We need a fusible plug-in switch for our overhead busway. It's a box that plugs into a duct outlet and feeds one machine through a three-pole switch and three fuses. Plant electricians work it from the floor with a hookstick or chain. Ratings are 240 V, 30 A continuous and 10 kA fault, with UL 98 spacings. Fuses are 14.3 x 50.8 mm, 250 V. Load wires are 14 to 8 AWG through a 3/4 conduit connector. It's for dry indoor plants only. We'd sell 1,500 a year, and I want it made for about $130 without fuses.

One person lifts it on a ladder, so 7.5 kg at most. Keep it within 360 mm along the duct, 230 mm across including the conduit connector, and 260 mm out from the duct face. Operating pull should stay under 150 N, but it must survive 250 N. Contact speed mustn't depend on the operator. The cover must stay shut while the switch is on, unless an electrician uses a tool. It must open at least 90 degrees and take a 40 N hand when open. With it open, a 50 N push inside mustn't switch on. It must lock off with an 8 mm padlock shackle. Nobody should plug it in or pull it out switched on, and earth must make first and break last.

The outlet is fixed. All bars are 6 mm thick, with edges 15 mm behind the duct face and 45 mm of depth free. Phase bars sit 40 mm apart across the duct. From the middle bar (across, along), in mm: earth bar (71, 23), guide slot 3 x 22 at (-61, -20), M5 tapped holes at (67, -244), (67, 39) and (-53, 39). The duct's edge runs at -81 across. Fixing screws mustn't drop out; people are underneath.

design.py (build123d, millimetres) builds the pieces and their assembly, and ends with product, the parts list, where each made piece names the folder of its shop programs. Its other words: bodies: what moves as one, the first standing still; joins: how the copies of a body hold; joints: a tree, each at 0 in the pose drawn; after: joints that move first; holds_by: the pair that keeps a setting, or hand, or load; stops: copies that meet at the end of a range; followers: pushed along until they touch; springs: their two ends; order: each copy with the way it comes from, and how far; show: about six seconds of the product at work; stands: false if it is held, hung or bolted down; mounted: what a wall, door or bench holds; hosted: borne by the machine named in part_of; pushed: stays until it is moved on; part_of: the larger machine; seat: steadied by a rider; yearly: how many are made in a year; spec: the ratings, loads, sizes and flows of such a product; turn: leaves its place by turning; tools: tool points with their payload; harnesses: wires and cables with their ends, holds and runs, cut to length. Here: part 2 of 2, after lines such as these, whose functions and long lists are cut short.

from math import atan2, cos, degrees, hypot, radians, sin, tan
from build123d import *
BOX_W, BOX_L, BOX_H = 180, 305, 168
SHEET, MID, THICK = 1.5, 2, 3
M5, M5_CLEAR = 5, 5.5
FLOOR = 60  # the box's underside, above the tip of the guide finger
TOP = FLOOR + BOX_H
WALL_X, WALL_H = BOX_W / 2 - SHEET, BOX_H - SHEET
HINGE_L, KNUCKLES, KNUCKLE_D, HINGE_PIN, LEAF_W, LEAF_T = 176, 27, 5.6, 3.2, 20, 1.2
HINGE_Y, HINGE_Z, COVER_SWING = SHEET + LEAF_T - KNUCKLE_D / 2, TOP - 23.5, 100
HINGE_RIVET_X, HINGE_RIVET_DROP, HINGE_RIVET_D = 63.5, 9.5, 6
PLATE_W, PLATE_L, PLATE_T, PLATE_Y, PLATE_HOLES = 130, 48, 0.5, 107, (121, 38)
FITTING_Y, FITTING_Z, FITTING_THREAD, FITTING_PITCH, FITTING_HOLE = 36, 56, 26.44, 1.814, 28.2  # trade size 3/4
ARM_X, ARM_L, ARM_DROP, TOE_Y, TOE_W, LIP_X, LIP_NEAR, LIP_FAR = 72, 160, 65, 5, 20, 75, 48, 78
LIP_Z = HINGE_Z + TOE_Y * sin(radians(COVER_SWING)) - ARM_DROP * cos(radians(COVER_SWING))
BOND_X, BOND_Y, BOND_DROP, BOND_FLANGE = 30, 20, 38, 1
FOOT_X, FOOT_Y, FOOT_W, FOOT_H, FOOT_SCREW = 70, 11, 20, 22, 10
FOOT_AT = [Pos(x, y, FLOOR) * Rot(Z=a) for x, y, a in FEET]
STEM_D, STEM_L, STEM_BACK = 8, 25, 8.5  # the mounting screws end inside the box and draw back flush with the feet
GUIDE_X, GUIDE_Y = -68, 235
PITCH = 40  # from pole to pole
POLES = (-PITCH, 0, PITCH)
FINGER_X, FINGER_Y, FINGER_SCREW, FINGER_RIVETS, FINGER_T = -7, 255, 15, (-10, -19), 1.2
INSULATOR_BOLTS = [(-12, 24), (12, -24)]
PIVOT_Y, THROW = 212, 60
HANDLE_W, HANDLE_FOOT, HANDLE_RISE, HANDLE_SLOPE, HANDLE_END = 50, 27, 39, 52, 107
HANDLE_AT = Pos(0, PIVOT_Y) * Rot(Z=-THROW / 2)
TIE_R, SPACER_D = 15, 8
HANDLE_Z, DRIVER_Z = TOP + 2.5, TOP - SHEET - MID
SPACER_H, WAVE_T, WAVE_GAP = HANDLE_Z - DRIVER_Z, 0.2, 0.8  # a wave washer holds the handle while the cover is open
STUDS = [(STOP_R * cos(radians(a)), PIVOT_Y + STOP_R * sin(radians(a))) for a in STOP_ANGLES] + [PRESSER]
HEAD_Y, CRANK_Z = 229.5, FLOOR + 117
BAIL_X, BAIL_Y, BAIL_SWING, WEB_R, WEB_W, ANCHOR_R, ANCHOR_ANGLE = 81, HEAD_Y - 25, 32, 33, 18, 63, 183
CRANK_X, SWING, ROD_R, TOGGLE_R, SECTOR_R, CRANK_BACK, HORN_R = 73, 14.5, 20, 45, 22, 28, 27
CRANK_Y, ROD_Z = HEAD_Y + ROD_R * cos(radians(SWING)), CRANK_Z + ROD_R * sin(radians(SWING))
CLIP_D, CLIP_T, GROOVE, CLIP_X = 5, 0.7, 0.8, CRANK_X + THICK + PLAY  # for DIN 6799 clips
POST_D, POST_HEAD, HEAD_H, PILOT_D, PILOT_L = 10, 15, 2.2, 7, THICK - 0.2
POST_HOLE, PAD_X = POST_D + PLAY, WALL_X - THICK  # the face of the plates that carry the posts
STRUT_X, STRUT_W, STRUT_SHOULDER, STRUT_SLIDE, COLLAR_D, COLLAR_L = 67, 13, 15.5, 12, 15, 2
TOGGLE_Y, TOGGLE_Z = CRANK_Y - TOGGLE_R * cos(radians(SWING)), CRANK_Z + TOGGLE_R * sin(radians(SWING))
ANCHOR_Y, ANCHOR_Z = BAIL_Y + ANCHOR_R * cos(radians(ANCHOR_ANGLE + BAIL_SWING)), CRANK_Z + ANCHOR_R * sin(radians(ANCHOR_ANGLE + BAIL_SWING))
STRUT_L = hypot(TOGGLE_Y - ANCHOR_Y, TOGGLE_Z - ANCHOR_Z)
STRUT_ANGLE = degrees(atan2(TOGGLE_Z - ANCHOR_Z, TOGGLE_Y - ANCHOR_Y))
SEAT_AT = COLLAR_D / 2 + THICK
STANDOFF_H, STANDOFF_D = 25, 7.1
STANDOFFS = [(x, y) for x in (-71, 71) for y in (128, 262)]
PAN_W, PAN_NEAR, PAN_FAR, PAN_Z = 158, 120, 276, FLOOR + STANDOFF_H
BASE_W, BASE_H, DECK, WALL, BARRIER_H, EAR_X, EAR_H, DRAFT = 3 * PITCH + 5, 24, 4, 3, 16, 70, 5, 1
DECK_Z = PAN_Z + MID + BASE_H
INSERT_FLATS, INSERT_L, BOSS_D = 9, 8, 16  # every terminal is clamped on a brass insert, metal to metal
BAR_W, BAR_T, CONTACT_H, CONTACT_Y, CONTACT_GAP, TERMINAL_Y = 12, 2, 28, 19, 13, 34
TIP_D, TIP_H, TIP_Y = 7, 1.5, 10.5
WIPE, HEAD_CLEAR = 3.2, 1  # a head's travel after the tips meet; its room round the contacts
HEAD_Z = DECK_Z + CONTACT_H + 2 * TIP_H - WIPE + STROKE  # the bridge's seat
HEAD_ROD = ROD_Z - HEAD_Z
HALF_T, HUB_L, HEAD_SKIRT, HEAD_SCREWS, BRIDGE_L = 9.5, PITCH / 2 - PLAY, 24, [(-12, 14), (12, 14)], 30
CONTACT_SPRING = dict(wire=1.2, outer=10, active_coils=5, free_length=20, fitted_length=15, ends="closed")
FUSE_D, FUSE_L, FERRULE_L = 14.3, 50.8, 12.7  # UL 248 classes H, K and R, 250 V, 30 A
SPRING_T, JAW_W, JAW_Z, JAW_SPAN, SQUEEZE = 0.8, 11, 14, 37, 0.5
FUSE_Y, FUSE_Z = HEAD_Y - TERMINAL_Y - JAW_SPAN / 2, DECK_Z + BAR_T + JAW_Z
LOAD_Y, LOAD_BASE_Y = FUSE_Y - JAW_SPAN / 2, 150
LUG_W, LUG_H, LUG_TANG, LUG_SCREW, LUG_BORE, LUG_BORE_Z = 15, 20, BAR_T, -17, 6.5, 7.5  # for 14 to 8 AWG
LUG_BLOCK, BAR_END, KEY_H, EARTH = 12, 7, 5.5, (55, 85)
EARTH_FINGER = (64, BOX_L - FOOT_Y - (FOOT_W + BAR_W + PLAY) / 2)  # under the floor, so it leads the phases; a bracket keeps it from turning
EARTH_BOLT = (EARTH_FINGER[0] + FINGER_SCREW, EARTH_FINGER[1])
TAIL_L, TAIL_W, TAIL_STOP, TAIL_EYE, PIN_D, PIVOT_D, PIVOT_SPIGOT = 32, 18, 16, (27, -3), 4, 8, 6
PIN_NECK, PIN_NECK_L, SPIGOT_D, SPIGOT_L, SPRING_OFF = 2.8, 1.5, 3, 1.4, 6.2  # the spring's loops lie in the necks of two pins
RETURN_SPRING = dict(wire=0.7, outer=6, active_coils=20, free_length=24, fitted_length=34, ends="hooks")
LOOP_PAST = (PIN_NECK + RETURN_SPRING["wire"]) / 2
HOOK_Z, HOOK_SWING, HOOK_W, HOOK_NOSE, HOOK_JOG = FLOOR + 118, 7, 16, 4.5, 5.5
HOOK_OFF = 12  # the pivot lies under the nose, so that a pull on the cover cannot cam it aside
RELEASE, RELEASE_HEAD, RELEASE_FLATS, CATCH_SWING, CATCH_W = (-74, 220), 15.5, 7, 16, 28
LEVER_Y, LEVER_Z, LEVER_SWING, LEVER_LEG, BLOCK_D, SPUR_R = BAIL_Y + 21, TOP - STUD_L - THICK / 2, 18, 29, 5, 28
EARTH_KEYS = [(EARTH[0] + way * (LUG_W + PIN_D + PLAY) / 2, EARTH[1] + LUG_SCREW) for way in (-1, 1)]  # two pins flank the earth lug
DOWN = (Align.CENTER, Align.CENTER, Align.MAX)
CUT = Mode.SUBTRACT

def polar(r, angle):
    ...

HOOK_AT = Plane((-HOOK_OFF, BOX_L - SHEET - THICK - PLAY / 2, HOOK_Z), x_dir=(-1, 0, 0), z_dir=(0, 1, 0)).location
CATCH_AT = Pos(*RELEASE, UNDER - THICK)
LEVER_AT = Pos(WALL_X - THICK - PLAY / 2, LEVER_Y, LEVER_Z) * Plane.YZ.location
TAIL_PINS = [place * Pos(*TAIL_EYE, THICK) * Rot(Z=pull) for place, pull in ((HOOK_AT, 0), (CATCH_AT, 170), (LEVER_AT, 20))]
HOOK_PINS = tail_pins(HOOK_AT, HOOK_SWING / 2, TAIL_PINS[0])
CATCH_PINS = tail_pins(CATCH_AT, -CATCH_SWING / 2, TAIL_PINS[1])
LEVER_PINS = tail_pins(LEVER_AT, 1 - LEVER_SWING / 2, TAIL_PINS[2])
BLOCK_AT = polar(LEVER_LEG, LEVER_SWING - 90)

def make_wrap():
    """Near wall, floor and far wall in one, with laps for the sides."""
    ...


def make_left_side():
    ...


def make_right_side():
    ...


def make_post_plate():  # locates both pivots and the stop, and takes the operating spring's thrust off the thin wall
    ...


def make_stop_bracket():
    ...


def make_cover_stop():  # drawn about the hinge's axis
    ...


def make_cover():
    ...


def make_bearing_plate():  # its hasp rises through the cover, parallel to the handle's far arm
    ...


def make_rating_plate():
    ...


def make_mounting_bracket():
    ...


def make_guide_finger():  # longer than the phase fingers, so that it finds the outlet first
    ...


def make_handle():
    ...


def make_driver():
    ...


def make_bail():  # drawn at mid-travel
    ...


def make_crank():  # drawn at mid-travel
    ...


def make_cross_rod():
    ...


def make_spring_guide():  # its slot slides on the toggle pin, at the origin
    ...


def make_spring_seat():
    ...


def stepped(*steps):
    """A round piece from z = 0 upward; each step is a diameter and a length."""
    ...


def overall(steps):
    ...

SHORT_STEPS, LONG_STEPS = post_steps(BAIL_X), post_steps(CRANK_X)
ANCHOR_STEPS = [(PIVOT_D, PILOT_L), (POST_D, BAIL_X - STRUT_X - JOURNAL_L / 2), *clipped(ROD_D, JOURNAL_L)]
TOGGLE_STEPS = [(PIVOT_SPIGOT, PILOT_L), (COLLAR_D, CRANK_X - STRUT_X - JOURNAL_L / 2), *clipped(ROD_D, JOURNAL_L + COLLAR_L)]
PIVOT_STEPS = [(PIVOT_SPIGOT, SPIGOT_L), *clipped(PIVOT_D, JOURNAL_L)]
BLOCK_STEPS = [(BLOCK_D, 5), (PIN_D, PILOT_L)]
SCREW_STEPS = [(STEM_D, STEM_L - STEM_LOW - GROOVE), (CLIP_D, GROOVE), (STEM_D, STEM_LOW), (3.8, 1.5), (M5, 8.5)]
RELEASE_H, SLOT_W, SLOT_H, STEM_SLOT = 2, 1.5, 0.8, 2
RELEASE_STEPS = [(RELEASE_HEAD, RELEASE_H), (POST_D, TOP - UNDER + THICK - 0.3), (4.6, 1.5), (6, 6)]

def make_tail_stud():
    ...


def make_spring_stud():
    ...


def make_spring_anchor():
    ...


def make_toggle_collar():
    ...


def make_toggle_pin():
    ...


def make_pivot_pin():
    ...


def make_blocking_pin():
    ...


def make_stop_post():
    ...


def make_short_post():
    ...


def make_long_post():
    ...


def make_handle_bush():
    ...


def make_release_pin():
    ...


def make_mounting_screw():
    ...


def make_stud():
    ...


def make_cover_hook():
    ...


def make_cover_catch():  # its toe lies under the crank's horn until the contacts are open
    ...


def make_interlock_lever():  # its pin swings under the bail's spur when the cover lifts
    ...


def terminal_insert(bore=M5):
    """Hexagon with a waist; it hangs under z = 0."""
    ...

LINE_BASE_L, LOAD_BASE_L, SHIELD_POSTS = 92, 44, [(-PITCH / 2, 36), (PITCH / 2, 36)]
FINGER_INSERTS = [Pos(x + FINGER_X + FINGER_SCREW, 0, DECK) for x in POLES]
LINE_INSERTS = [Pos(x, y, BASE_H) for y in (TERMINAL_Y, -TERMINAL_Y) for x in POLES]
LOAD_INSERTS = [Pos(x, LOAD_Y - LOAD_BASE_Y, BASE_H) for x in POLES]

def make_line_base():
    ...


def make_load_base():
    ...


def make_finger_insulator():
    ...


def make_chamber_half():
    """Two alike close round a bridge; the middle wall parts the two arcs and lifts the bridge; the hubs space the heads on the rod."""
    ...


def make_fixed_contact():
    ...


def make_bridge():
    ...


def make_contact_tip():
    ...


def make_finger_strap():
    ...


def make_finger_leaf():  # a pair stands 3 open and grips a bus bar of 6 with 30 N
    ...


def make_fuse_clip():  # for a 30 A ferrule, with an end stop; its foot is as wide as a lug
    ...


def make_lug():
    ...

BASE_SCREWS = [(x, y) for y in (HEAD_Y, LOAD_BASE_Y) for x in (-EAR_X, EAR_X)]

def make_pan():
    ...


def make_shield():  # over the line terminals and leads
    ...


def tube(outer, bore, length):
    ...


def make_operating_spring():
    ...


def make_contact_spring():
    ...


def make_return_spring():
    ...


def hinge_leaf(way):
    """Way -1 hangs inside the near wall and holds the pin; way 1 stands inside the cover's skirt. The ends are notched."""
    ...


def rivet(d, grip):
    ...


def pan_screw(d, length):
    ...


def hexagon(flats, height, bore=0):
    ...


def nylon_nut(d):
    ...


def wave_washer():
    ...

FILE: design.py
def set_screw(d, length):
    with BuildPart() as screw:
        Cylinder(d / 2, length, align=DOWN)
        add(Pos(Z=-d / 2) * hexagon(d / 2, d / 2), mode=CUT)
    return screw.part


def e_clip():
    with BuildPart() as clip:
        add(tube(11, CLIP_D, CLIP_T))
        Box(11, 4.1, 2, align=(Align.MIN, Align.CENTER, Align.CENTER), mode=CUT)
    return clip.part


def fuse():
    with BuildPart() as piece:
        Cylinder(FUSE_D / 2 - 0.5, FUSE_L)
        with Locations(*[(0, 0, way * (FUSE_L - FERRULE_L) / 2) for way in (-1, 1)]):
            Cylinder(FUSE_D / 2, FERRULE_L)
    return piece.part


def conduit_fitting():
    """Body of a 3/4 compression connector; its outer thread is drawn as rings."""
    crests = [(r, 6 + k * FITTING_PITCH + z) for k in range(8) for r, z in ((14, 0), (15, 0.75), (15, 1.05))]
    with BuildPart() as body:
        with BuildSketch(Plane.XZ):
            Polygon((10, -10), (FITTING_THREAD / 2, -10), (FITTING_THREAD / 2, 0), (14, 0), *crests, (14, 20.5), (11.9, 20.5), (11.9, 2), (10, 2), align=None)
        revolve(axis=Axis.Z)
        add(hexagon(31, 5, 26))
    return body.part


ALONG_X, AGAINST_X, ALONG_Y, AGAINST_Y, FLIP = Rot(Y=90), Rot(Y=-90), Rot(X=-90), Rot(X=90), Rot(X=180)
STRUT_AT = Pos(-STRUT_X, TOGGLE_Y, TOGGLE_Z) * Rot(X=STRUT_ANGLE + 90)
FINGER_Z = FLOOR + SHEET + DECK
FINGERS = [Pos(x + FINGER_X, FINGER_Y, FINGER_Z) for x in POLES] + [Pos(*EARTH_FINGER, FLOOR - BAR_T)]  # three phases and earth
HEADS = [Pos(x, HEAD_Y, HEAD_Z) for x in POLES]
BOTH = (Rot(Z=0), Rot(Z=180))
LUGS = [Pos(x, LOAD_Y, DECK_Z) for x in POLES] + [Pos(*EARTH, FLOOR + SHEET)]
INSULATOR_AT, LINE_AT, LOAD_AT = Pos(0, FINGER_Y, FLOOR + SHEET), Pos(0, HEAD_Y, PAN_Z + MID), Pos(0, LOAD_BASE_Y, PAN_Z + MID)
INSERTS = [base * at for base, places in ((INSULATOR_AT, FINGER_INSERTS), (LINE_AT, LINE_INSERTS), (LOAD_AT, LOAD_INSERTS)) for at in places]
# Where posts and pins stand, pointing away from what carries them
SHORT_SEATS, LONG_SEATS, STOP_SEATS = ([Pos(way * PAD_X, y, z) * Rot(Y=-way * 90) for way in (1, -1)]
                                       for y, z in ((BAIL_Y, CRANK_Z), (CRANK_Y, CRANK_Z), (CRANK_Y, CRANK_Z - SECTOR_R)))
PIVOTS = [Pos(-HOOK_OFF, BOX_L - SHEET + SPIGOT_L, HOOK_Z) * AGAINST_Y, Pos(WALL_X + SPIGOT_L, LEVER_Y, LEVER_Z) * AGAINST_X]
ANCHOR_AT, TOGGLE_AT = Pos(-BAIL_X - PILOT_L, ANCHOR_Y, ANCHOR_Z) * ALONG_X, Pos(-CRANK_X - PILOT_L, TOGGLE_Y, TOGGLE_Z) * ALONG_X
STEMS = [at * Pos(-FOOT_SCREW, 0, THICK - FOOT_H + STEM_L) * FLIP for at in FOOT_AT]
GROOVES = ([Pos(x, HEAD_Y, ROD_Z) * ALONG_X for x in (CLIP_X, -CLIP_X - GROOVE)]
           + [at * Pos(Z=overall(steps[:-2])) * Rot(Z=turn) for at, steps, turn in
              ((ANCHOR_AT, ANCHOR_STEPS, 90), (TOGGLE_AT, TOGGLE_STEPS, 0), (PIVOTS[0], PIVOT_STEPS, -90), (PIVOTS[1], PIVOT_STEPS, 180))]
           + [at * Pos(Z=SCREW_STEPS[0][1]) for at in STEMS])
WASHER_T = 1.2  # lock washers are drawn flat
# The faces on which screws bear through their lock washers; the leads' rings add 1 to their stacks
TERMINALS = [at * Pos(Z=BAR_T) for at in INSERTS[:6]] + [at * Pos(Z=BAR_T + SPRING_T) for at in INSERTS[6:]]
LONG_SCREWS = [at * Pos(Z=-SHEET - THICK) * FLIP for at in SHORT_SEATS + LONG_SEATS]
SCREWS = [Pos(x, y, PAN_Z + MID) for x, y in STANDOFFS]
BONDS = [Pos(BOND_X, SHEET, HINGE_Z - BOND_DROP) * ALONG_Y, Pos(BOND_X, BOND_Y, TOP - SHEET) * FLIP]
# Bolted joints: x, y, the face under the head, the face under the washer
BOLTS = ([(x, FINGER_Y + y, FINGER_Z, FLOOR) for x, y in INSULATOR_BOLTS]
         + [(*EARTH, FLOOR + SHEET + LUG_TANG, FLOOR), (*EARTH_BOLT, FLOOR + SHEET, FLOOR - BAR_T)]
         + [(x, y, PAN_Z + MID + EAR_H, PAN_Z) for x, y in BASE_SCREWS])
NUTS = [Pos(x, y, low) * FLIP for x, y, _, low in BOLTS] + [at * Pos(Z=BOND_FLANGE) for at in BONDS]
PINS = ([Pos(p.X, BOX_L, p.Z) * AGAINST_Y for p in HOOK_PINS] + [Pos(p.X, p.Y, TOP - SHEET) * FLIP for p in CATCH_PINS]
        + [Pos(BOX_W / 2, p.Y, p.Z) * AGAINST_X for p in LEVER_PINS])
RETURN_AT = [at * Pos(0, LOOP_PAST, -SPRING_OFF) * AGAINST_Y for at in TAIL_PINS]

if __name__ == "__main__":
    foot, stud, strap, leaf, contact, tip = make_mounting_bracket(), make_stud(), make_finger_strap(), make_finger_leaf(), make_fixed_contact(), make_contact_tip()
    half, bridge, clip, lug, long_post, short_post = make_chamber_half(), make_bridge(), make_fuse_clip(), make_lug(), make_long_post(), make_short_post()
    screw, bolt, washer, nut, insert = pan_screw(M5, 12), pan_screw(M5, 16), tube(9.2, 5.1, WASHER_T), hexagon(8, 4.7, M5), terminal_insert()
    assembly = Compound(children=[
        Pos(Z=FLOOR) * make_wrap(),  # Wrap-1
        Pos(-BOX_W / 2, 0, FLOOR) * Plane.YZ.location * make_left_side(),  # Left side-1
        Pos(WALL_X, 0, FLOOR) * Plane.YZ.location * make_right_side(),  # Right side-1
        *[Pos(x, 0, FLOOR) * Plane.YZ.location * make_post_plate() for x in (PAD_X, -WALL_X)],  # Post plate
        *[at * Pos(Z=-PILOT_L) * make_stop_post() for at in STOP_SEATS],  # Stop post
        *[at * make_pivot_pin() for at in PIVOTS],  # Pivot pin
        Pos(0, LIP_FAR, LIP_Z) * make_stop_bracket(),  # Stop bracket-1
        *[at * foot for at in FOOT_AT],  # Mounting bracket
        *[at * make_mounting_screw() for at in STEMS],  # Mounting screw
        Pos(GUIDE_X, GUIDE_Y, FLOOR) * make_guide_finger(),  # Guide finger-1
        *[Pos(x, y, FLOOR) * tube(STANDOFF_D, M5, STANDOFF_H) for x, y in STANDOFFS],  # Standoff
        *[at * stepped((PIN_D, 6)) for at in PINS[0::2] + [Pos(x, y, FLOOR) for x, y in EARTH_KEYS]],  # Stop pin
        *[at * Pos(Z=t - SPIGOT_L) * make_spring_stud() for at, t in zip(PINS[1::2], (SHEET, MID, SHEET))],  # Spring stud
        *[at * FLIP * Pos(Z=THICK - SPIGOT_L) * make_tail_stud() for at in TAIL_PINS],  # Tail stud
        *[at * stepped((6.5, BOND_FLANGE), (M5, 9)) for at in BONDS],  # Earth stud
        Pos(-BOX_W / 2, FITTING_Y, FLOOR + FITTING_Z) * AGAINST_X * conduit_fitting(),  # Conduit fitting-1
        Pos(-WALL_X, FITTING_Y, FLOOR + FITTING_Z) * ALONG_X * hexagon(32, 5.5, FITTING_THREAD),  # Locknut-1
        Pos(Z=TOP) * make_cover(),  # Cover-1
        Pos(Z=DRIVER_Z) * make_bearing_plate(),  # Bearing plate-1
        Pos(ARM_X, HINGE_Y, HINGE_Z) * make_cover_stop(),  # Cover stop-1
        *[Pos(x, y, TOP) * FLIP * stud for x, y in STUDS],  # Stud
        Pos(0, HINGE_Y, HINGE_Z) * hinge_leaf(-1),  # Hinge fixed leaf-1
        Pos(0, HINGE_Y, HINGE_Z) * hinge_leaf(1),  # Hinge moving leaf-1
        *[Pos(s * HINGE_RIVET_X, 0, HINGE_Z - HINGE_RIVET_DROP) * AGAINST_Y * rivet(HINGE_RIVET_D, SHEET + LEAF_T) for s in (-1, 1)],  # Hinge rivet
        Pos(0, PLATE_Y, TOP) * make_rating_plate(),  # Rating plate-1
        *[Pos(0, PLATE_Y, TOP + PLATE_T) * at * rivet(2, SHEET + PLATE_T) for at in GridLocations(*PLATE_HOLES, 2, 2)],  # Plate rivet
        HANDLE_AT * Pos(Z=HANDLE_Z) * make_handle(),  # Handle-1
        HANDLE_AT * Pos(Z=HANDLE_Z) * FLIP * make_handle_bush(),  # Handle bush-1
        Pos(0, PIVOT_Y, TOP) * wave_washer(),  # Wave washer-1
        HANDLE_AT * Pos(Z=DRIVER_Z) * make_driver(),  # Driver-1
        HANDLE_AT * Pos(Z=HANDLE_Z + THICK) * rivet(4, SPACER_H + 2 * THICK),  # Pivot rivet-1
        *[HANDLE_AT * Pos(x, 0, DRIVER_Z) * tube(SPACER_D, 5.3, SPACER_H) for x in (TIE_R, -TIE_R)],  # Spacer
        *[HANDLE_AT * Pos(x, 0, HANDLE_Z + THICK) * pan_screw(M5, 20) for x in (TIE_R, -TIE_R)],  # Tie screw
        *[HANDLE_AT * Pos(x, 0, DRIVER_Z - THICK) * FLIP * nylon_nut(M5) for x in (TIE_R, -TIE_R)],  # Tie nut
        Pos(*RELEASE, TOP + RELEASE_H) * FLIP * make_release_pin(),  # Release pin-1
        CATCH_AT * make_cover_catch(),  # Cover catch-1
        CATCH_AT * FLIP * tube(11.8, 6.1, 1.6),  # Catch washer-1
        CATCH_AT * FLIP * Pos(Z=1.6) * hexagon(10, 5.2, 6),  # Catch nut-1
        HOOK_AT * make_cover_hook(),  # Cover hook-1
        LEVER_AT * make_interlock_lever(),  # Interlock lever-1
        LEVER_AT * Pos(*BLOCK_AT, -BLOCK_STEPS[0][1]) * make_blocking_pin(),  # Blocking pin-1
        *[at * make_return_spring() for at in RETURN_AT],  # Return spring
        Pos(0, BAIL_Y, CRANK_Z) * Rot(X=BAIL_SWING) * make_bail(),  # Bail-1
        Pos(0, CRANK_Y, CRANK_Z) * Rot(X=-SWING) * make_crank(),  # Crank-1
        Pos(0, HEAD_Y, ROD_Z) * ALONG_X * make_cross_rod(),  # Cross rod-1
        *[at * Pos(Z=(GROOVE - CLIP_T) / 2) * e_clip() for at in GROOVES],  # E-clip
        *[at * Pos(Z=overall(LONG_STEPS[:2])) * FLIP * long_post for at in LONG_SEATS],  # Long post
        *[at * Pos(Z=overall(SHORT_STEPS[:2])) * FLIP * short_post for at in SHORT_SEATS],  # Short post
        *[at * Pos(Z=WASHER_T) * screw for at in LONG_SCREWS],  # Long screw
        *[at * Pos(Z=WASHER_T) * pan_screw(M5, 10) for at in SCREWS],  # Screw
        STRUT_AT * Plane.YZ.location * make_spring_guide(),  # Spring guide-1
        STRUT_AT * Pos(Z=COLLAR_D / 2) * make_spring_seat(),  # Spring seat-1
        STRUT_AT * Pos(Z=SEAT_AT) * make_operating_spring(),  # Operating spring-1
        ANCHOR_AT * make_spring_anchor(),  # Spring anchor-1
        TOGGLE_AT * make_toggle_pin(),  # Toggle pin-1
        TOGGLE_AT * Pos(Z=overall(TOGGLE_STEPS[:3]) - COLLAR_L) * make_toggle_collar(),  # Toggle collar-1
        INSULATOR_AT * make_finger_insulator(),  # Finger insulator-1
        *[at * strap for at in FINGERS],  # Finger strap
        *[at * turn * leaf for at in FINGERS for turn in BOTH],  # Finger leaf
        *[at * Pos(BAR_T / 2 + FINGER_T, 0, z) * ALONG_X * rivet(3, BAR_T + 2 * FINGER_T) for at in FINGERS for z in FINGER_RIVETS],  # Finger rivet
        Pos(Z=PAN_Z) * make_pan(),  # Pan-1
        LINE_AT * make_line_base(),  # Line base-1
        LOAD_AT * make_load_base(),  # Load base-1
        *[at * insert for at in INSERTS],  # Terminal insert
        *[Pos(x, HEAD_Y, DECK_Z) * turn * contact for turn in BOTH for x in POLES],  # Fixed contact
        *[Pos(x, HEAD_Y, DECK_Z + CONTACT_H) * turn * Pos(Y=TIP_Y) * tip for turn in BOTH for x in POLES],  # Contact tip
        *[at * turn * Pos(Y=TIP_Y) * FLIP * tip for turn in BOTH for at in HEADS],  # Contact tip
        *[at * bridge for at in HEADS],  # Bridge
        *[at * Pos(Z=BAR_T) * make_contact_spring() for at in HEADS],  # Contact spring
        *[at * turn * Plane.YZ.location * half for at in HEADS for turn in BOTH],  # Chamber half
        *[at * Pos(HALF_T, y, z) * ALONG_X * pan_screw(3, 25) for at in HEADS for y, z in HEAD_SCREWS],  # Chamber screw
        *[at * Pos(-HALF_T, y, z) * AGAINST_X * nylon_nut(3) for at in HEADS for y, z in HEAD_SCREWS],  # Chamber nut
        *[Pos(x, HEAD_Y - TERMINAL_Y, DECK_Z + BAR_T) * clip for x in POLES],  # Fuse clip
        *[Pos(x, LOAD_Y, DECK_Z + LUG_TANG) * Rot(Z=180) * clip for x in POLES],  # Fuse clip
        *[Pos(x, FUSE_Y, FUSE_Z) * ALONG_Y * fuse() for x in POLES],  # Fuse
        *[at * lug for at in LUGS],  # Lug
        *[at * Pos(0, LUG_SCREW, LUG_H + 2) * set_screw(6, 12) for at in LUGS],  # Lug screw
        *[at * Pos(Z=WASHER_T) * screw for at in TERMINALS],  # Terminal screw
        *[Pos(x, y, top) * bolt for x, y, top, _ in BOLTS],  # Bolt
        *[at * washer for at in NUTS + TERMINALS + LONG_SCREWS + SCREWS],  # Lock washer
        *[at * Pos(Z=WASHER_T) * nut for at in NUTS],  # Nut
        Pos(0, HEAD_Y, DECK_Z + BARRIER_H) * make_shield(),  # Shield-1
        *[Pos(x, HEAD_Y + y, DECK_Z + BARRIER_H + SHEET) * pan_screw(3.5, 9.5) for x, y in SHIELD_POSTS],  # Shield screw
    ])


def each(name, *numbers):
    return [f"{name}-{n}" for n in numbers]


def made(material, finish, *names, **more):
    return {name: {"folder": name.lower().replace(" ", "_"), "material": material, "finish": finish, **more} for name in names}


def bought(name, grams, material="zinc steel", **more):
    return {"bought": name, "material": material, "finish": "zinc steel", "grams": grams, **more}


def thread(male, d, pitch, start, end):
    return {"male": male, "d": d, "pitch": pitch, "from": start, "to": end}


def end_thread(steps, pitch):
    top = overall(steps)
    return [thread(True, steps[-1][0], pitch, [0, 0, top - steps[-1][1]], [0, 0, top])]


def put(copies, way=None, travel=30):
    step = {"put": [copies] if isinstance(copies, str) else copies}
    return {**step, "from": way, "travel": travel} if way else step


def led(copies, *moves):
    return {"put": copies, "path": list(moves)}


def group(name, *steps):
    return {"group": name, "steps": list(steps)}


def along(place, z):
    return list((place * Pos(Z=z)).position)


def bolted(*numbers):
    return [put(each("Bolt", *numbers), Z), put(each("Lock washer", *numbers), NZ), put(each("Nut", *numbers), NZ)]


def screwed(name, way, *numbers):
    """Screws with their lock washers, which are numbered on from those of the bolts and studs."""
    before = len(NUTS + {"Terminal screw": [], "Long screw": TERMINALS, "Screw": TERMINALS + LONG_SCREWS}[name])
    return [put(each("Lock washer", *[before + n for n in numbers]), way, 10), put(each(name, *numbers), way)]


def moulded(base):
    return [put(each("Terminal insert", *MOULDED_IN[base])), put(base, Z)]


X, Y, Z, NX, NY, NZ = [1, 0, 0], [0, 1, 0], [0, 0, 1], [-1, 0, 0], [0, -1, 0], [0, 0, -1]
LIFT = [0, 0, 100]
STRUT_WAY, STRUT_BACK = [0, *polar(-1, STRUT_ANGLE)], [0, *polar(1, STRUT_ANGLE)]
PINNED, TAILED = ("Wrap-1", "Bearing plate-1", "Right side-1"), ("Cover hook-1", "Cover catch-1", "Interlock lever-1")
HASP_BACK = list((Rot(Z=-THROW / 2) * Rot(X=HANDLE_SLOPE) * Pos(0, -1)).position)
MOULDED_IN = {"Finger insulator-1": range(1, 4), "Line base-1": range(4, 10), "Load base-1": range(10, 13)}
GREY, STEEL, STRONG, PHASES = "#a9afaa paint", "steel DC01", "structural steel S355", (1, 2, 3)  # bent S355 is the cold-forming S355MC

product = {
    "name": "Fusible bus plug switch, 30 A 240 V three-pole",
    "yearly": 1500,
    "pieces": {
        **made(STEEL, GREY, "Wrap", "Left side", "Right side", "Cover"),
        **made(STRONG, GREY, "Bearing plate", "Stop bracket", "Post plate", "Stop post", "Cover stop", "Guide finger", "Mounting bracket"),
        **made("mild steel S235", GREY, "Stud", "Spring stud", "Pivot pin"),
        **made("mild steel S235", "zinc steel", "Tail stud", "Blocking pin"),
        **made(STRONG, "zinc steel", "Spring anchor", "Toggle pin"),
        **made(STRONG, "zinc steel", "Handle", "Driver", "Bail", "Crank", "Spring guide", "Spring seat", "Cover hook", "Cover catch", "Interlock lever"),
        **made(STEEL, "zinc steel", "Pan"),
        **made("free-cutting steel 11SMnPb30", "zinc steel", "Handle bush", "Long post", "Short post", "Toggle collar"),
        **made("alloy steel 42CrMo4", "zinc steel", "Cross rod"),  # hardened and tempered: it stops the three heads at each end of the throw
        **made("free-cutting steel 11SMnPb30", "zinc steel", "Mounting screw", threads=end_thread(SCREW_STEPS, 0.8)),
        **made("free-cutting steel 11SMnPb30", "zinc steel", "Release pin", threads=end_thread(RELEASE_STEPS, 1)),
        **made("spring steel", "blackened steel", "Operating spring", "Contact spring", "Return spring"),
        **made("aluminium 5052-H32", "aluminium", "Rating plate"),
        **made("bakelite", "black plastic", "Line base", "Load base", "Finger insulator"),
        **made("BMC", "dark grey plastic", "Chamber half"),
        **made("copper ETP", "silver", "Fixed contact", "Finger strap", "Bridge"),
        **made("silver contact AgNi", "silver", "Contact tip"),
        **made("phosphor bronze", "silver", "Finger leaf"),
        **made("phosphor bronze", "silver", "Fuse clip", flexible=True),
        **made("aluminium 6061-T6", "tin", "Lug"),
        **made("PC V0", "clear", "Shield"),
        "Hinge fixed leaf": bought("piano hinge 40 x 1.2, 176 long, steel, undrilled", 44, finish=GREY),
        "Hinge moving leaf": bought("piano hinge 40 x 1.2, 176 long, steel, undrilled", 36, finish=GREY),
        "Hinge rivet": {"bought": "RIVET 6x2.7", "finish": GREY},  # painted after setting
        "Conduit fitting": bought("conduit connector body, trade size 3/4", 55, threads=[thread(True, FITTING_THREAD, FITTING_PITCH, [0, 0, 0], [0, 0, -10])]),
        "Locknut": bought("hex lock nut G3/4, 32 across flats, 5.5 high", 17.5, threads=[thread(False, FITTING_THREAD, FITTING_PITCH, [0, 0, 0], [0, 0, 5.5])]),
        "Fuse": bought("cartridge fuse 14.3 x 50.8, class RK5 current-limiting, 250 V 30 A", 16, "brass", finish="brass"),  # brass caps, one grooved, on a sand-filled tube
        "Earth stud": bought("weld stud M5 x 10, ISO 13918 PT, steel 4.8, copper plated", 1.4, "mild steel S235", finish="copper",
                             threads=[thread(True, M5, 0.8, [0, 0, 2], [0, 0, 10])]),
        "Terminal insert": bought("moulded-in hexagon insert M5 x 8, 9 across flats, open, brass", 2.9, "brass", finish="brass",
                                  threads=[thread(False, M5, 0.8, [0, 0, 0], [0, 0, -INSERT_L])]),
        "Wave washer": bought("wave spring washer 10 x 16 x 0.2, for 10 mm shaft, 30 N", 0.2, "spring steel", finish="bright steel", flexible=True),
        "Spacer": bought("round steel spacer M5 x 6, bore 5.3, outside 8", 1.3),
        "Lock washer": bought("spring lock washer M5, DIN 127 B, 5.1 x 9.2 x 1.2", 0.4),
        "Catch washer": bought("spring lock washer M6, DIN 127 B, 6.1 x 11.8 x 1.6", 0.8),
        "Finger rivet": {"bought": "RIVET 3x4.4", "material": "copper", "finish": "copper"},
        **{name: {"bought": size} for name, size in {
            "Standoff": "STANDOFF M5x25", "Stop pin": "STUD M4x6", "Plate rivet": "RIVET 2x2",
            "Pivot rivet": "RIVET 4x12", "Tie screw": "ISO7045 M5x20", "Tie nut": "ISO7040 M5", "Bolt": "ISO7045 M5x16",
            "Long screw": "ISO7045 M5x12", "Screw": "ISO7045 M5x10", "Terminal screw": "ISO7045 M5x12",
            "Nut": "ISO4032 M5", "Catch nut": "ISO4032 M6", "E-clip": "DIN6799 5", "Lug screw": "ISO4026 M6x12",
            "Chamber screw": "ISO7045 M3x25", "Chamber nut": "ISO10511 M3", "Shield screw": "TAPPING 3.5x9.5"}.items()},  # the last has a cutting flute
    },
    "bodies": {
        "box": ["Wrap-1"],
        "cover": ["Cover-1", "Bearing plate-1", "Hinge moving leaf-1", "Rating plate-1", "Return spring-2", "Wave washer-1",
                  *each("Stud", 1, 2, 3), *each("Plate rivet", 1, 2, 3, 4), "Stop pin-2", "Spring stud-2", "Cover stop-1", "Earth stud-2", "Lock washer-10", "Nut-10"],
        "handle": ["Handle-1", "Handle bush-1", "Driver-1", "Pivot rivet-1", *each("Spacer", 1, 2), *each("Tie screw", 1, 2), *each("Tie nut", 1, 2)],
        "catch": ["Release pin-1", "Cover catch-1", "Catch washer-1", "Catch nut-1", "Tail stud-2"],
        "hook": ["Cover hook-1", "Tail stud-1"],
        "lever": ["Interlock lever-1", "Tail stud-3", "Blocking pin-1"],
        "bail": ["Bail-1", "Spring anchor-1", "E-clip-3"],
        "crank": ["Crank-1", "Cross rod-1", "Toggle pin-1", "Toggle collar-1", *each("E-clip", 1, 2, 4)],
        "guide": ["Spring guide-1"],
        "seat": ["Spring seat-1", "Operating spring-1"],
        **{f"mounting screw {n}": [f"Mounting screw-{n}", f"E-clip-{n + 6}"] for n in (1, 2, 3)},
        **{f"head {n}": [f"Contact spring-{n}"] + [c for name in ("Chamber half", "Chamber screw", "Chamber nut") for c in each(name, 2 * n - 1, 2 * n)] for n in PHASES},
        **{f"bridge {n}": [f"Bridge-{n}", *each("Contact tip", n + 6, n + 9)] for n in PHASES},
    },
    "joins": [
        # spot, projection and stud welds; pins are plug-welded at the ends of their spigots and dressed flush
        *[[c, "Wrap-1", "weld"] for c in ("Left side-1", "Right side-1", "Guide finger-1", "Earth stud-1", *each("Mounting bracket", 1, 2, 3))],
        *[[c, "Cover-1", "weld"] for c in ("Bearing plate-1", "Hinge moving leaf-1", "Cover stop-1", "Earth stud-2", *each("Stud", 1, 2, 3))],
        *[[c, "Right side-1", "weld"] for c in ("Post plate-1", "Stop bracket-1", "Pivot pin-2")], ["Post plate-2", "Left side-1", "weld"],
        *[[f"Stop post-{n}", f"Post plate-{n}", "weld"] for n in (1, 2)], ["Pivot pin-1", "Wrap-1", "weld"],
        ["Spring anchor-1", "Bail-1", "weld"], ["Toggle pin-1", "Crank-1", "weld"], ["Blocking pin-1", "Interlock lever-1", "weld"],
        *[[f"Spring stud-{n}", sheet, "weld"] for n, sheet in enumerate(PINNED, 1)],
        *[[f"Tail stud-{n}", lever, "weld"] for n, lever in enumerate(TAILED, 1)],
        # self-clinching: the sheet flows into an undercut behind a flush head; drawn as plain shanks
        *[[c, "Wrap-1", "press"] for c in each("Standoff", 1, 2, 3, 4) + each("Stop pin", 4, 5)],
        *[[f"Stop pin-{n}", sheet, "press"] for n, sheet in enumerate(PINNED, 1)],
        # the tips are silver-brazed by torch, not soft-soldered
        *[[f"Contact tip-{n}", f"Fixed contact-{n}", "solder"] for n in range(1, 7)],
        *[[c, f"Bridge-{n}", "solder"] for n in PHASES for c in each("Contact tip", n + 6, n + 9)],
        *[[c, f"Fuse-{n}", "clamp"] for n in PHASES for c in each("Fuse clip", n, n + 3)],
        *[[base, c, "overmould"] for base, numbers in MOULDED_IN.items() for c in each("Terminal insert", *numbers)],
    ],
    "joints": [
        {"name": "cover", "type": "hinge", "on": "box", "moves": "cover", "at": [0, HINGE_Y, HINGE_Z], "axis": X, "range": [0, COVER_SWING],
         "after": {"hook": HOOK_SWING}, "holds_by": "hand"},
        {"name": "handle", "type": "hinge", "on": "cover", "moves": "handle", "at": [0, PIVOT_Y, TOP], "axis": Z, "range": [0, THROW],
         "holds_by": ["Wave washer-1", "Handle bush-1"]},
        {"name": "release", "type": "hinge", "on": "cover", "moves": "catch", "at": [*RELEASE, TOP], "axis": NZ, "range": [0, CATCH_SWING]},
        {"name": "hook", "type": "hinge", "on": "box", "moves": "hook", "at": along(HOOK_AT, THICK / 2), "axis": Y, "range": [0, HOOK_SWING]},
        {"name": "interlock", "type": "hinge", "on": "box", "moves": "lever", "at": along(LEVER_AT, THICK / 2), "axis": NX, "range": [-2, LEVER_SWING]},
        {"name": "bail", "type": "hinge", "on": "box", "moves": "bail", "at": [0, BAIL_Y, CRANK_Z], "axis": NX, "range": [0, 2 * BAIL_SWING], "holds_by": "hand"},
        {"name": "crank", "type": "hinge", "on": "box", "moves": "crank", "at": [0, CRANK_Y, CRANK_Z], "axis": X, "range": [0, 2 * SWING]},
        {"name": "guide", "type": "hinge", "on": "bail", "moves": "guide", "at": along(STRUT_AT, STRUT_L), "axis": NX, "range": [-5, 20]},
        {"name": "seat", "type": "slide", "on": "guide", "moves": "seat", "at": along(STRUT_AT, SEAT_AT), "axis": STRUT_WAY, "range": [-0.5, STRUT_SLIDE]},
        *[{"name": f"head {n}", "type": "hinge", "on": "crank", "moves": f"head {n}", "at": along(at, HEAD_ROD), "axis": NX, "range": [-1, 2 * SWING + 1]}
          for n, at in zip(PHASES, HEADS)],
        *[{"name": f"bridge {n}", "type": "turn-slide", "on": f"head {n}", "moves": f"bridge {n}", "at": along(at * Pos(Y=TIP_Y), 0), "axis": Z, "about": NX,
           "range": {"slide": [0, WIPE + 1.2], "turn": [0, 2]}} for n, at in zip(PHASES, HEADS)],
        *[{"name": f"mounting screw {n}", "type": "screw", "on": "box", "moves": f"mounting screw {n}", "at": along(at, STEM_L), "axis": Z,
           "pitch": 0.8, "range": [0, 360 * STEM_BACK / 0.8], "hosted": True} for n, at in enumerate(STEMS, 1)],
    ],
    "stops": [
        {"joint": "handle", "at": 0, "between": ["Driver-1", "Stud-2"]},
        {"joint": "handle", "at": THROW, "between": ["Driver-1", "Stud-1"]},
        {"joint": "cover", "at": 0, "between": ["Cover-1", "Right side-1"]},
        {"joint": "cover", "at": COVER_SWING, "between": ["Cover stop-1", "Stop bracket-1"]},
        *[{"joint": "crank", "at": a, "between": ["Crank-1", "Stop post-2"]} for a in (0, 2 * SWING)],
        *[{"joint": "hook", "at": a, "between": ["Cover hook-1", "Stop pin-1"]} for a in (0, HOOK_SWING)],
        *[{"joint": "interlock", "at": a, "between": ["Interlock lever-1", "Stop pin-3"]} for a in (-2, LEVER_SWING)],
        *[{"joint": "release", "at": a, "between": ["Cover catch-1", "Stop pin-2"]} for a in (0, CATCH_SWING)],
    ],
    "followers": [
        {"joint": "bail", "between": ["Bail-1", "Driver-1"], "pushed": True},
        {"joint": "crank", "between": ["Cross rod-1", "Bail-1"], "pushed": True},
        {"joint": "guide", "between": ["Spring guide-1", "Toggle pin-1"], "pushed": True},
        {"joint": "seat", "between": ["Spring seat-1", "Toggle pin-1"], "toward": -1},
        *[{"joint": f"head {n}", "between": [f"Chamber half-{2 * n}", "Line base-1"], "pushed": True} for n in PHASES],
        {"joint": "interlock", "between": ["Interlock lever-1", "Stud-3"], "toward": 1},
        *[{"joint": f"bridge {n}.{how}", "between": each("Contact tip", tip + 6, tip), "toward": -1} for n in PHASES for how, tip in (("slide", n), ("turn", n + 3))],
    ],
    "springs": [
        {"copy": "Operating spring-1", "from": ["seat", along(STRUT_AT, SEAT_AT)], "to": ["guide", along(STRUT_AT, STRUT_L - STRUT_SHOULDER)]},
        *[{"copy": f"Return spring-{n}", "from": [fixed, along(at, RETURN_SPRING["fitted_length"])], "to": [moving, along(at, 0)]}
          for n, at, fixed, moving in zip((1, 2, 3), RETURN_AT, ("box", "cover", "box"), ("hook", "catch", "lever"))],
        *[{"copy": f"Contact spring-{n}", "from": [f"head {n}", along(at, BAR_T + CONTACT_SPRING["fitted_length"])], "to": [f"bridge {n}", along(at, BAR_T)]}
          for n, at in zip(PHASES, HEADS)],
    ],
    "order": [  # box, cover and levers are coated after their last weld, before anything is screwed on
        put("Wrap-1"),
        put(["Guide finger-1", *each("Mounting bracket", 1, 2, 3)], NZ), put(["Spring stud-1", "Pivot pin-1"], NY), put("Earth stud-1", Y),
        put(each("Standoff", 1, 2, 3, 4) + each("Stop pin", 4, 5), NZ), put("Stop pin-1", Y),
        *[group(f"plate {n}", put(f"Post plate-{n}"), put(f"Stop post-{n}", way)) for n, way in ((1, NX), (2, X))],
        group("right side", put("Right side-1"), put("@plate 1", NX), put(["Stop bracket-1", "Spring stud-3", "Pivot pin-2"], NX), put("Stop pin-3", X)),
        put("@right side", X), group("left side", put("Left side-1"), put("@plate 2", X)), put("@left side", NX),
        put(each("Mounting screw", 1, 2, 3), Z, 200), put(each("E-clip", 7, 8), NX, 15), put("E-clip-9", X, 15),
        *[group(f"finger {n}", put(f"Finger strap-{n}"), put(f"Finger leaf-{2 * n - 1}", X), put(f"Finger leaf-{2 * n}", NX),
                put(each("Finger rivet", 2 * n - 1, 2 * n), X)) for n in (*PHASES, 4)],
        group("fingers", *moulded("Finger insulator-1"), *[put(f"@finger {n}", Z, 70) for n in PHASES], *screwed("Terminal screw", Z, 1, 2, 3)),
        put("@fingers", Z, 230), put("Lug-4", Z, 170), put("@finger 4", NZ), *bolted(1, 2, 3, 4), put("Lug screw-4", Z),
        *[group(f"contact {n}", put(f"Fixed contact-{n}"), put(f"Contact tip-{n}", Z)) for n in range(1, 7)],
        group("line base", *moulded("Line base-1"), *[put(f"@contact {n}", Z) for n in range(1, 7)], put(each("Fuse clip", 1, 2, 3), Z),
              *screwed("Terminal screw", Z, *range(4, 10))),
        group("load base", *moulded("Load base-1"), put(each("Lug", 1, 2, 3), Z), put(each("Fuse clip", 4, 5, 6), Z),
              *screwed("Terminal screw", Z, 10, 11, 12), put(each("Lug screw", 1, 2, 3), Z)),
        group("interior", put("Pan-1"), put("@line base", Z), put("@load base", Z), *bolted(5, 6, 7, 8)),
        led(["@interior"], [0, 0, 25], [0, -38, 0], [0, 0, 140]), *screwed("Screw", Z, 1, 2, 3, 4),
        led(["Shield-1"], [0, 0, 16], [0, -60, 0], LIFT), put(each("Shield screw", 1, 2), Z),
        *[group(name, put(lever), put(pins, way, 10)) for name, lever, pins, way in
          zip(("hook", "catch", "lever"), TAILED, ("Tail stud-1", "Tail stud-2", ["Tail stud-3", "Blocking pin-1"]), (NY, NZ, NX))],
        led(["@lever"], [-10, 0, 0], LIFT), put("E-clip-6", Z), led(["Return spring-3"], [-15, 0, 0], LIFT),
        led(["@hook"], [0, -15, 0], LIFT), led(["E-clip-5"], [0, 0, 10], [0, -15, 0], LIFT), led(["Return spring-1"], [0, -15, 0], LIFT),
        group("bail", put("Bail-1"), put("Spring anchor-1", X)), led(["@bail"], [0, -50, 0], LIFT),
        *[led([f"Short post-{n}"], [way * 20, 0, 0], [0, 10, 0], LIFT) for n, way in ((1, -1), (2, 1))], *screwed("Long screw", X, 1), *screwed("Long screw", NX, 2),
        *[group(f"bridge {n}", put(f"Bridge-{n}"), put(each("Contact tip", n + 6, n + 9), NZ)) for n in PHASES],
        *[group(f"head {n}", put(f"Chamber half-{2 * n}"), put(f"@bridge {n}", X), put(f"Contact spring-{n}", X), put(f"Chamber half-{2 * n - 1}", X),
                put(each("Chamber screw", 2 * n - 1, 2 * n), X), put(each("Chamber nut", 2 * n - 1, 2 * n), NX)) for n in PHASES],
        group("crank", put("Crank-1"), put("Toggle pin-1", X), *[put(f"@head {n}", NY, 60) for n in PHASES], put("Cross rod-1", X, 180), put(each("E-clip", 1, 2), Z)),
        put("@crank", Z, 120),
        *[led([f"Long post-{n}"], [way * 20, 0, 0], LIFT) for n, way in ((1, -1), (2, 1))], *screwed("Long screw", X, 3), *screwed("Long screw", NX, 4),
        # the operating spring is squeezed and pinned on the bench; the pin is drawn once both clips are on
        group("strut", put("Spring guide-1"), put("Operating spring-1", STRUT_BACK, 80), put("Spring seat-1", STRUT_BACK)),
        led(["@strut"], [14, 0, 0], [0, -50, 0], LIFT), led(["Toggle collar-1"], [8, 0, 0], LIFT),
        led(["E-clip-3"], [0, -15, 0], LIFT), put("E-clip-4", Z, 60),
        led(each("Fuse", 1, 2, 3), [0, 0, 25], [0, -30, 0], LIFT), put("Conduit fitting-1", NX), put("Locknut-1", X), put("Lock washer-9", Y), put("Nut-9", Y),
        group("bearing", put("Bearing plate-1"), put("Spring stud-2", NZ), put("Stop pin-2", Z)),
        group("cover", put("Cover-1"), put("@bearing", HASP_BACK, 40), put(each("Stud", 1, 2, 3), Z), put(["Hinge moving leaf-1", "Hinge fixed leaf-1"], NZ),
              put(["Cover stop-1", "Earth stud-2"], NZ), put("Rating plate-1", Z), put(each("Plate rivet", 1, 2, 3, 4), Z),
              put("Wave washer-1", Z), put("Handle bush-1", Z), put("Driver-1", NZ), put(each("Spacer", 1, 2), Z), put("Handle-1", Z),
              put(each("Tie screw", 1, 2), Z), put(each("Tie nut", 1, 2), NZ), put("Pivot rivet-1", Z),
              put("Release pin-1", Z), put("@catch", NZ), put("Catch washer-1", NZ), put("Catch nut-1", NZ), put("Return spring-2", NZ),
              put("Lock washer-10", NZ), put("Nut-10", NZ)),
        put("@cover", Z, 60), put(each("Hinge rivet", 1, 2), NY),  # the hook springs aside, and the rivets are set with the cover open
    ],
    "show": [
        *[{"move": {"handle": to}, "seconds": s, "steady": True} for to, s in ((THROW / 2, 0.7), (THROW, 1), (THROW / 2, 0.7), (0, 1))],
        {"move": {"hook": HOOK_SWING}, "seconds": 0.3}, {"move": {"cover": COVER_SWING}, "seconds": 1.5},
        {"move": {"cover": 0}, "seconds": 1.2}, {"move": {"hook": 0}, "seconds": 0.3},
    ],
    "harnesses": [  # each ring goes on before its screw or nut, which the order puts in earlier
        {"name": f"Line lead {n}", "after": "@interior",
         "ends": {"finger": {"on": f"Finger strap-{n}", "by": "ring M5", "at": along(TERMINALS[n - 1], 0), "out": Y, "row": Z, "after": "@fingers"},
                  "line": {"on": f"Fixed contact-{n}", "by": "ring M5", "at": along(TERMINALS[n + 2], 0), "out": Y, "row": Z}},
         "runs": [["finger", 80, "line"]],
         "wires": [[f"L{n}", "finger.1", "line.1", f"AWG8 600 V {colour}", 30]]}
        for n, colour in zip(PHASES, ("black", "red", "blue"))] + [
        {"name": "Cover earth", "after": "Locknut-1",
         "ends": {"box": {"on": "Earth stud-1", "by": "ring M5", "at": along(BONDS[0], BOND_FLANGE), "out": NX, "row": Y},
                  "cover": {"on": "Earth stud-2", "by": "ring M5", "at": along(BONDS[1], BOND_FLANGE), "out": NX, "row": NZ}},
         "runs": [["box", 160, [-15, 14, TOP - 62], [-40, 24, TOP - 36], [-15, 22, TOP - 10], "cover"]],
         "wires": [["PE", "box.1", "cover.1", "AWG10 flex green-yellow"]]}],
    "spec": {
        "volts": 240, "amps": 30, "hz": 60, "ka": 10, "watts_lost": 15, "grams": 6600,
        "loads": [{"joint": "cover", "newtons": 40}, {"joint": "handle", "newtons": 250}],  # a hand on the open cover, a full pull on the hookstick
        "work": [{"drive": "handle", "by": "arm", "out": "crank", "travel": 2 * SWING, "newtons": 150 * ROD_R}],  # against all three contact springs
        "mates": [["Fuse clip-1", "holder 14x51", [-PITCH, FUSE_Y, FUSE_Z], Y], ["Fuse-1", "fuse 14x51"],
                  ["Finger leaf-1", "busway outlet"], ["Finger leaf-7", "busway earth bar"], ["Conduit fitting-1", "conduit, trade size 3/4"]],
        "swap": {"pull": Z, "grip": "Wrap-1", "release": "Mounting screw-1", "live": False, "tools": True},
    },
    "stands": False,
    "mounted": each("Mounting bracket", 1, 2, 3),
    "part_of": "plug-in busway",
}
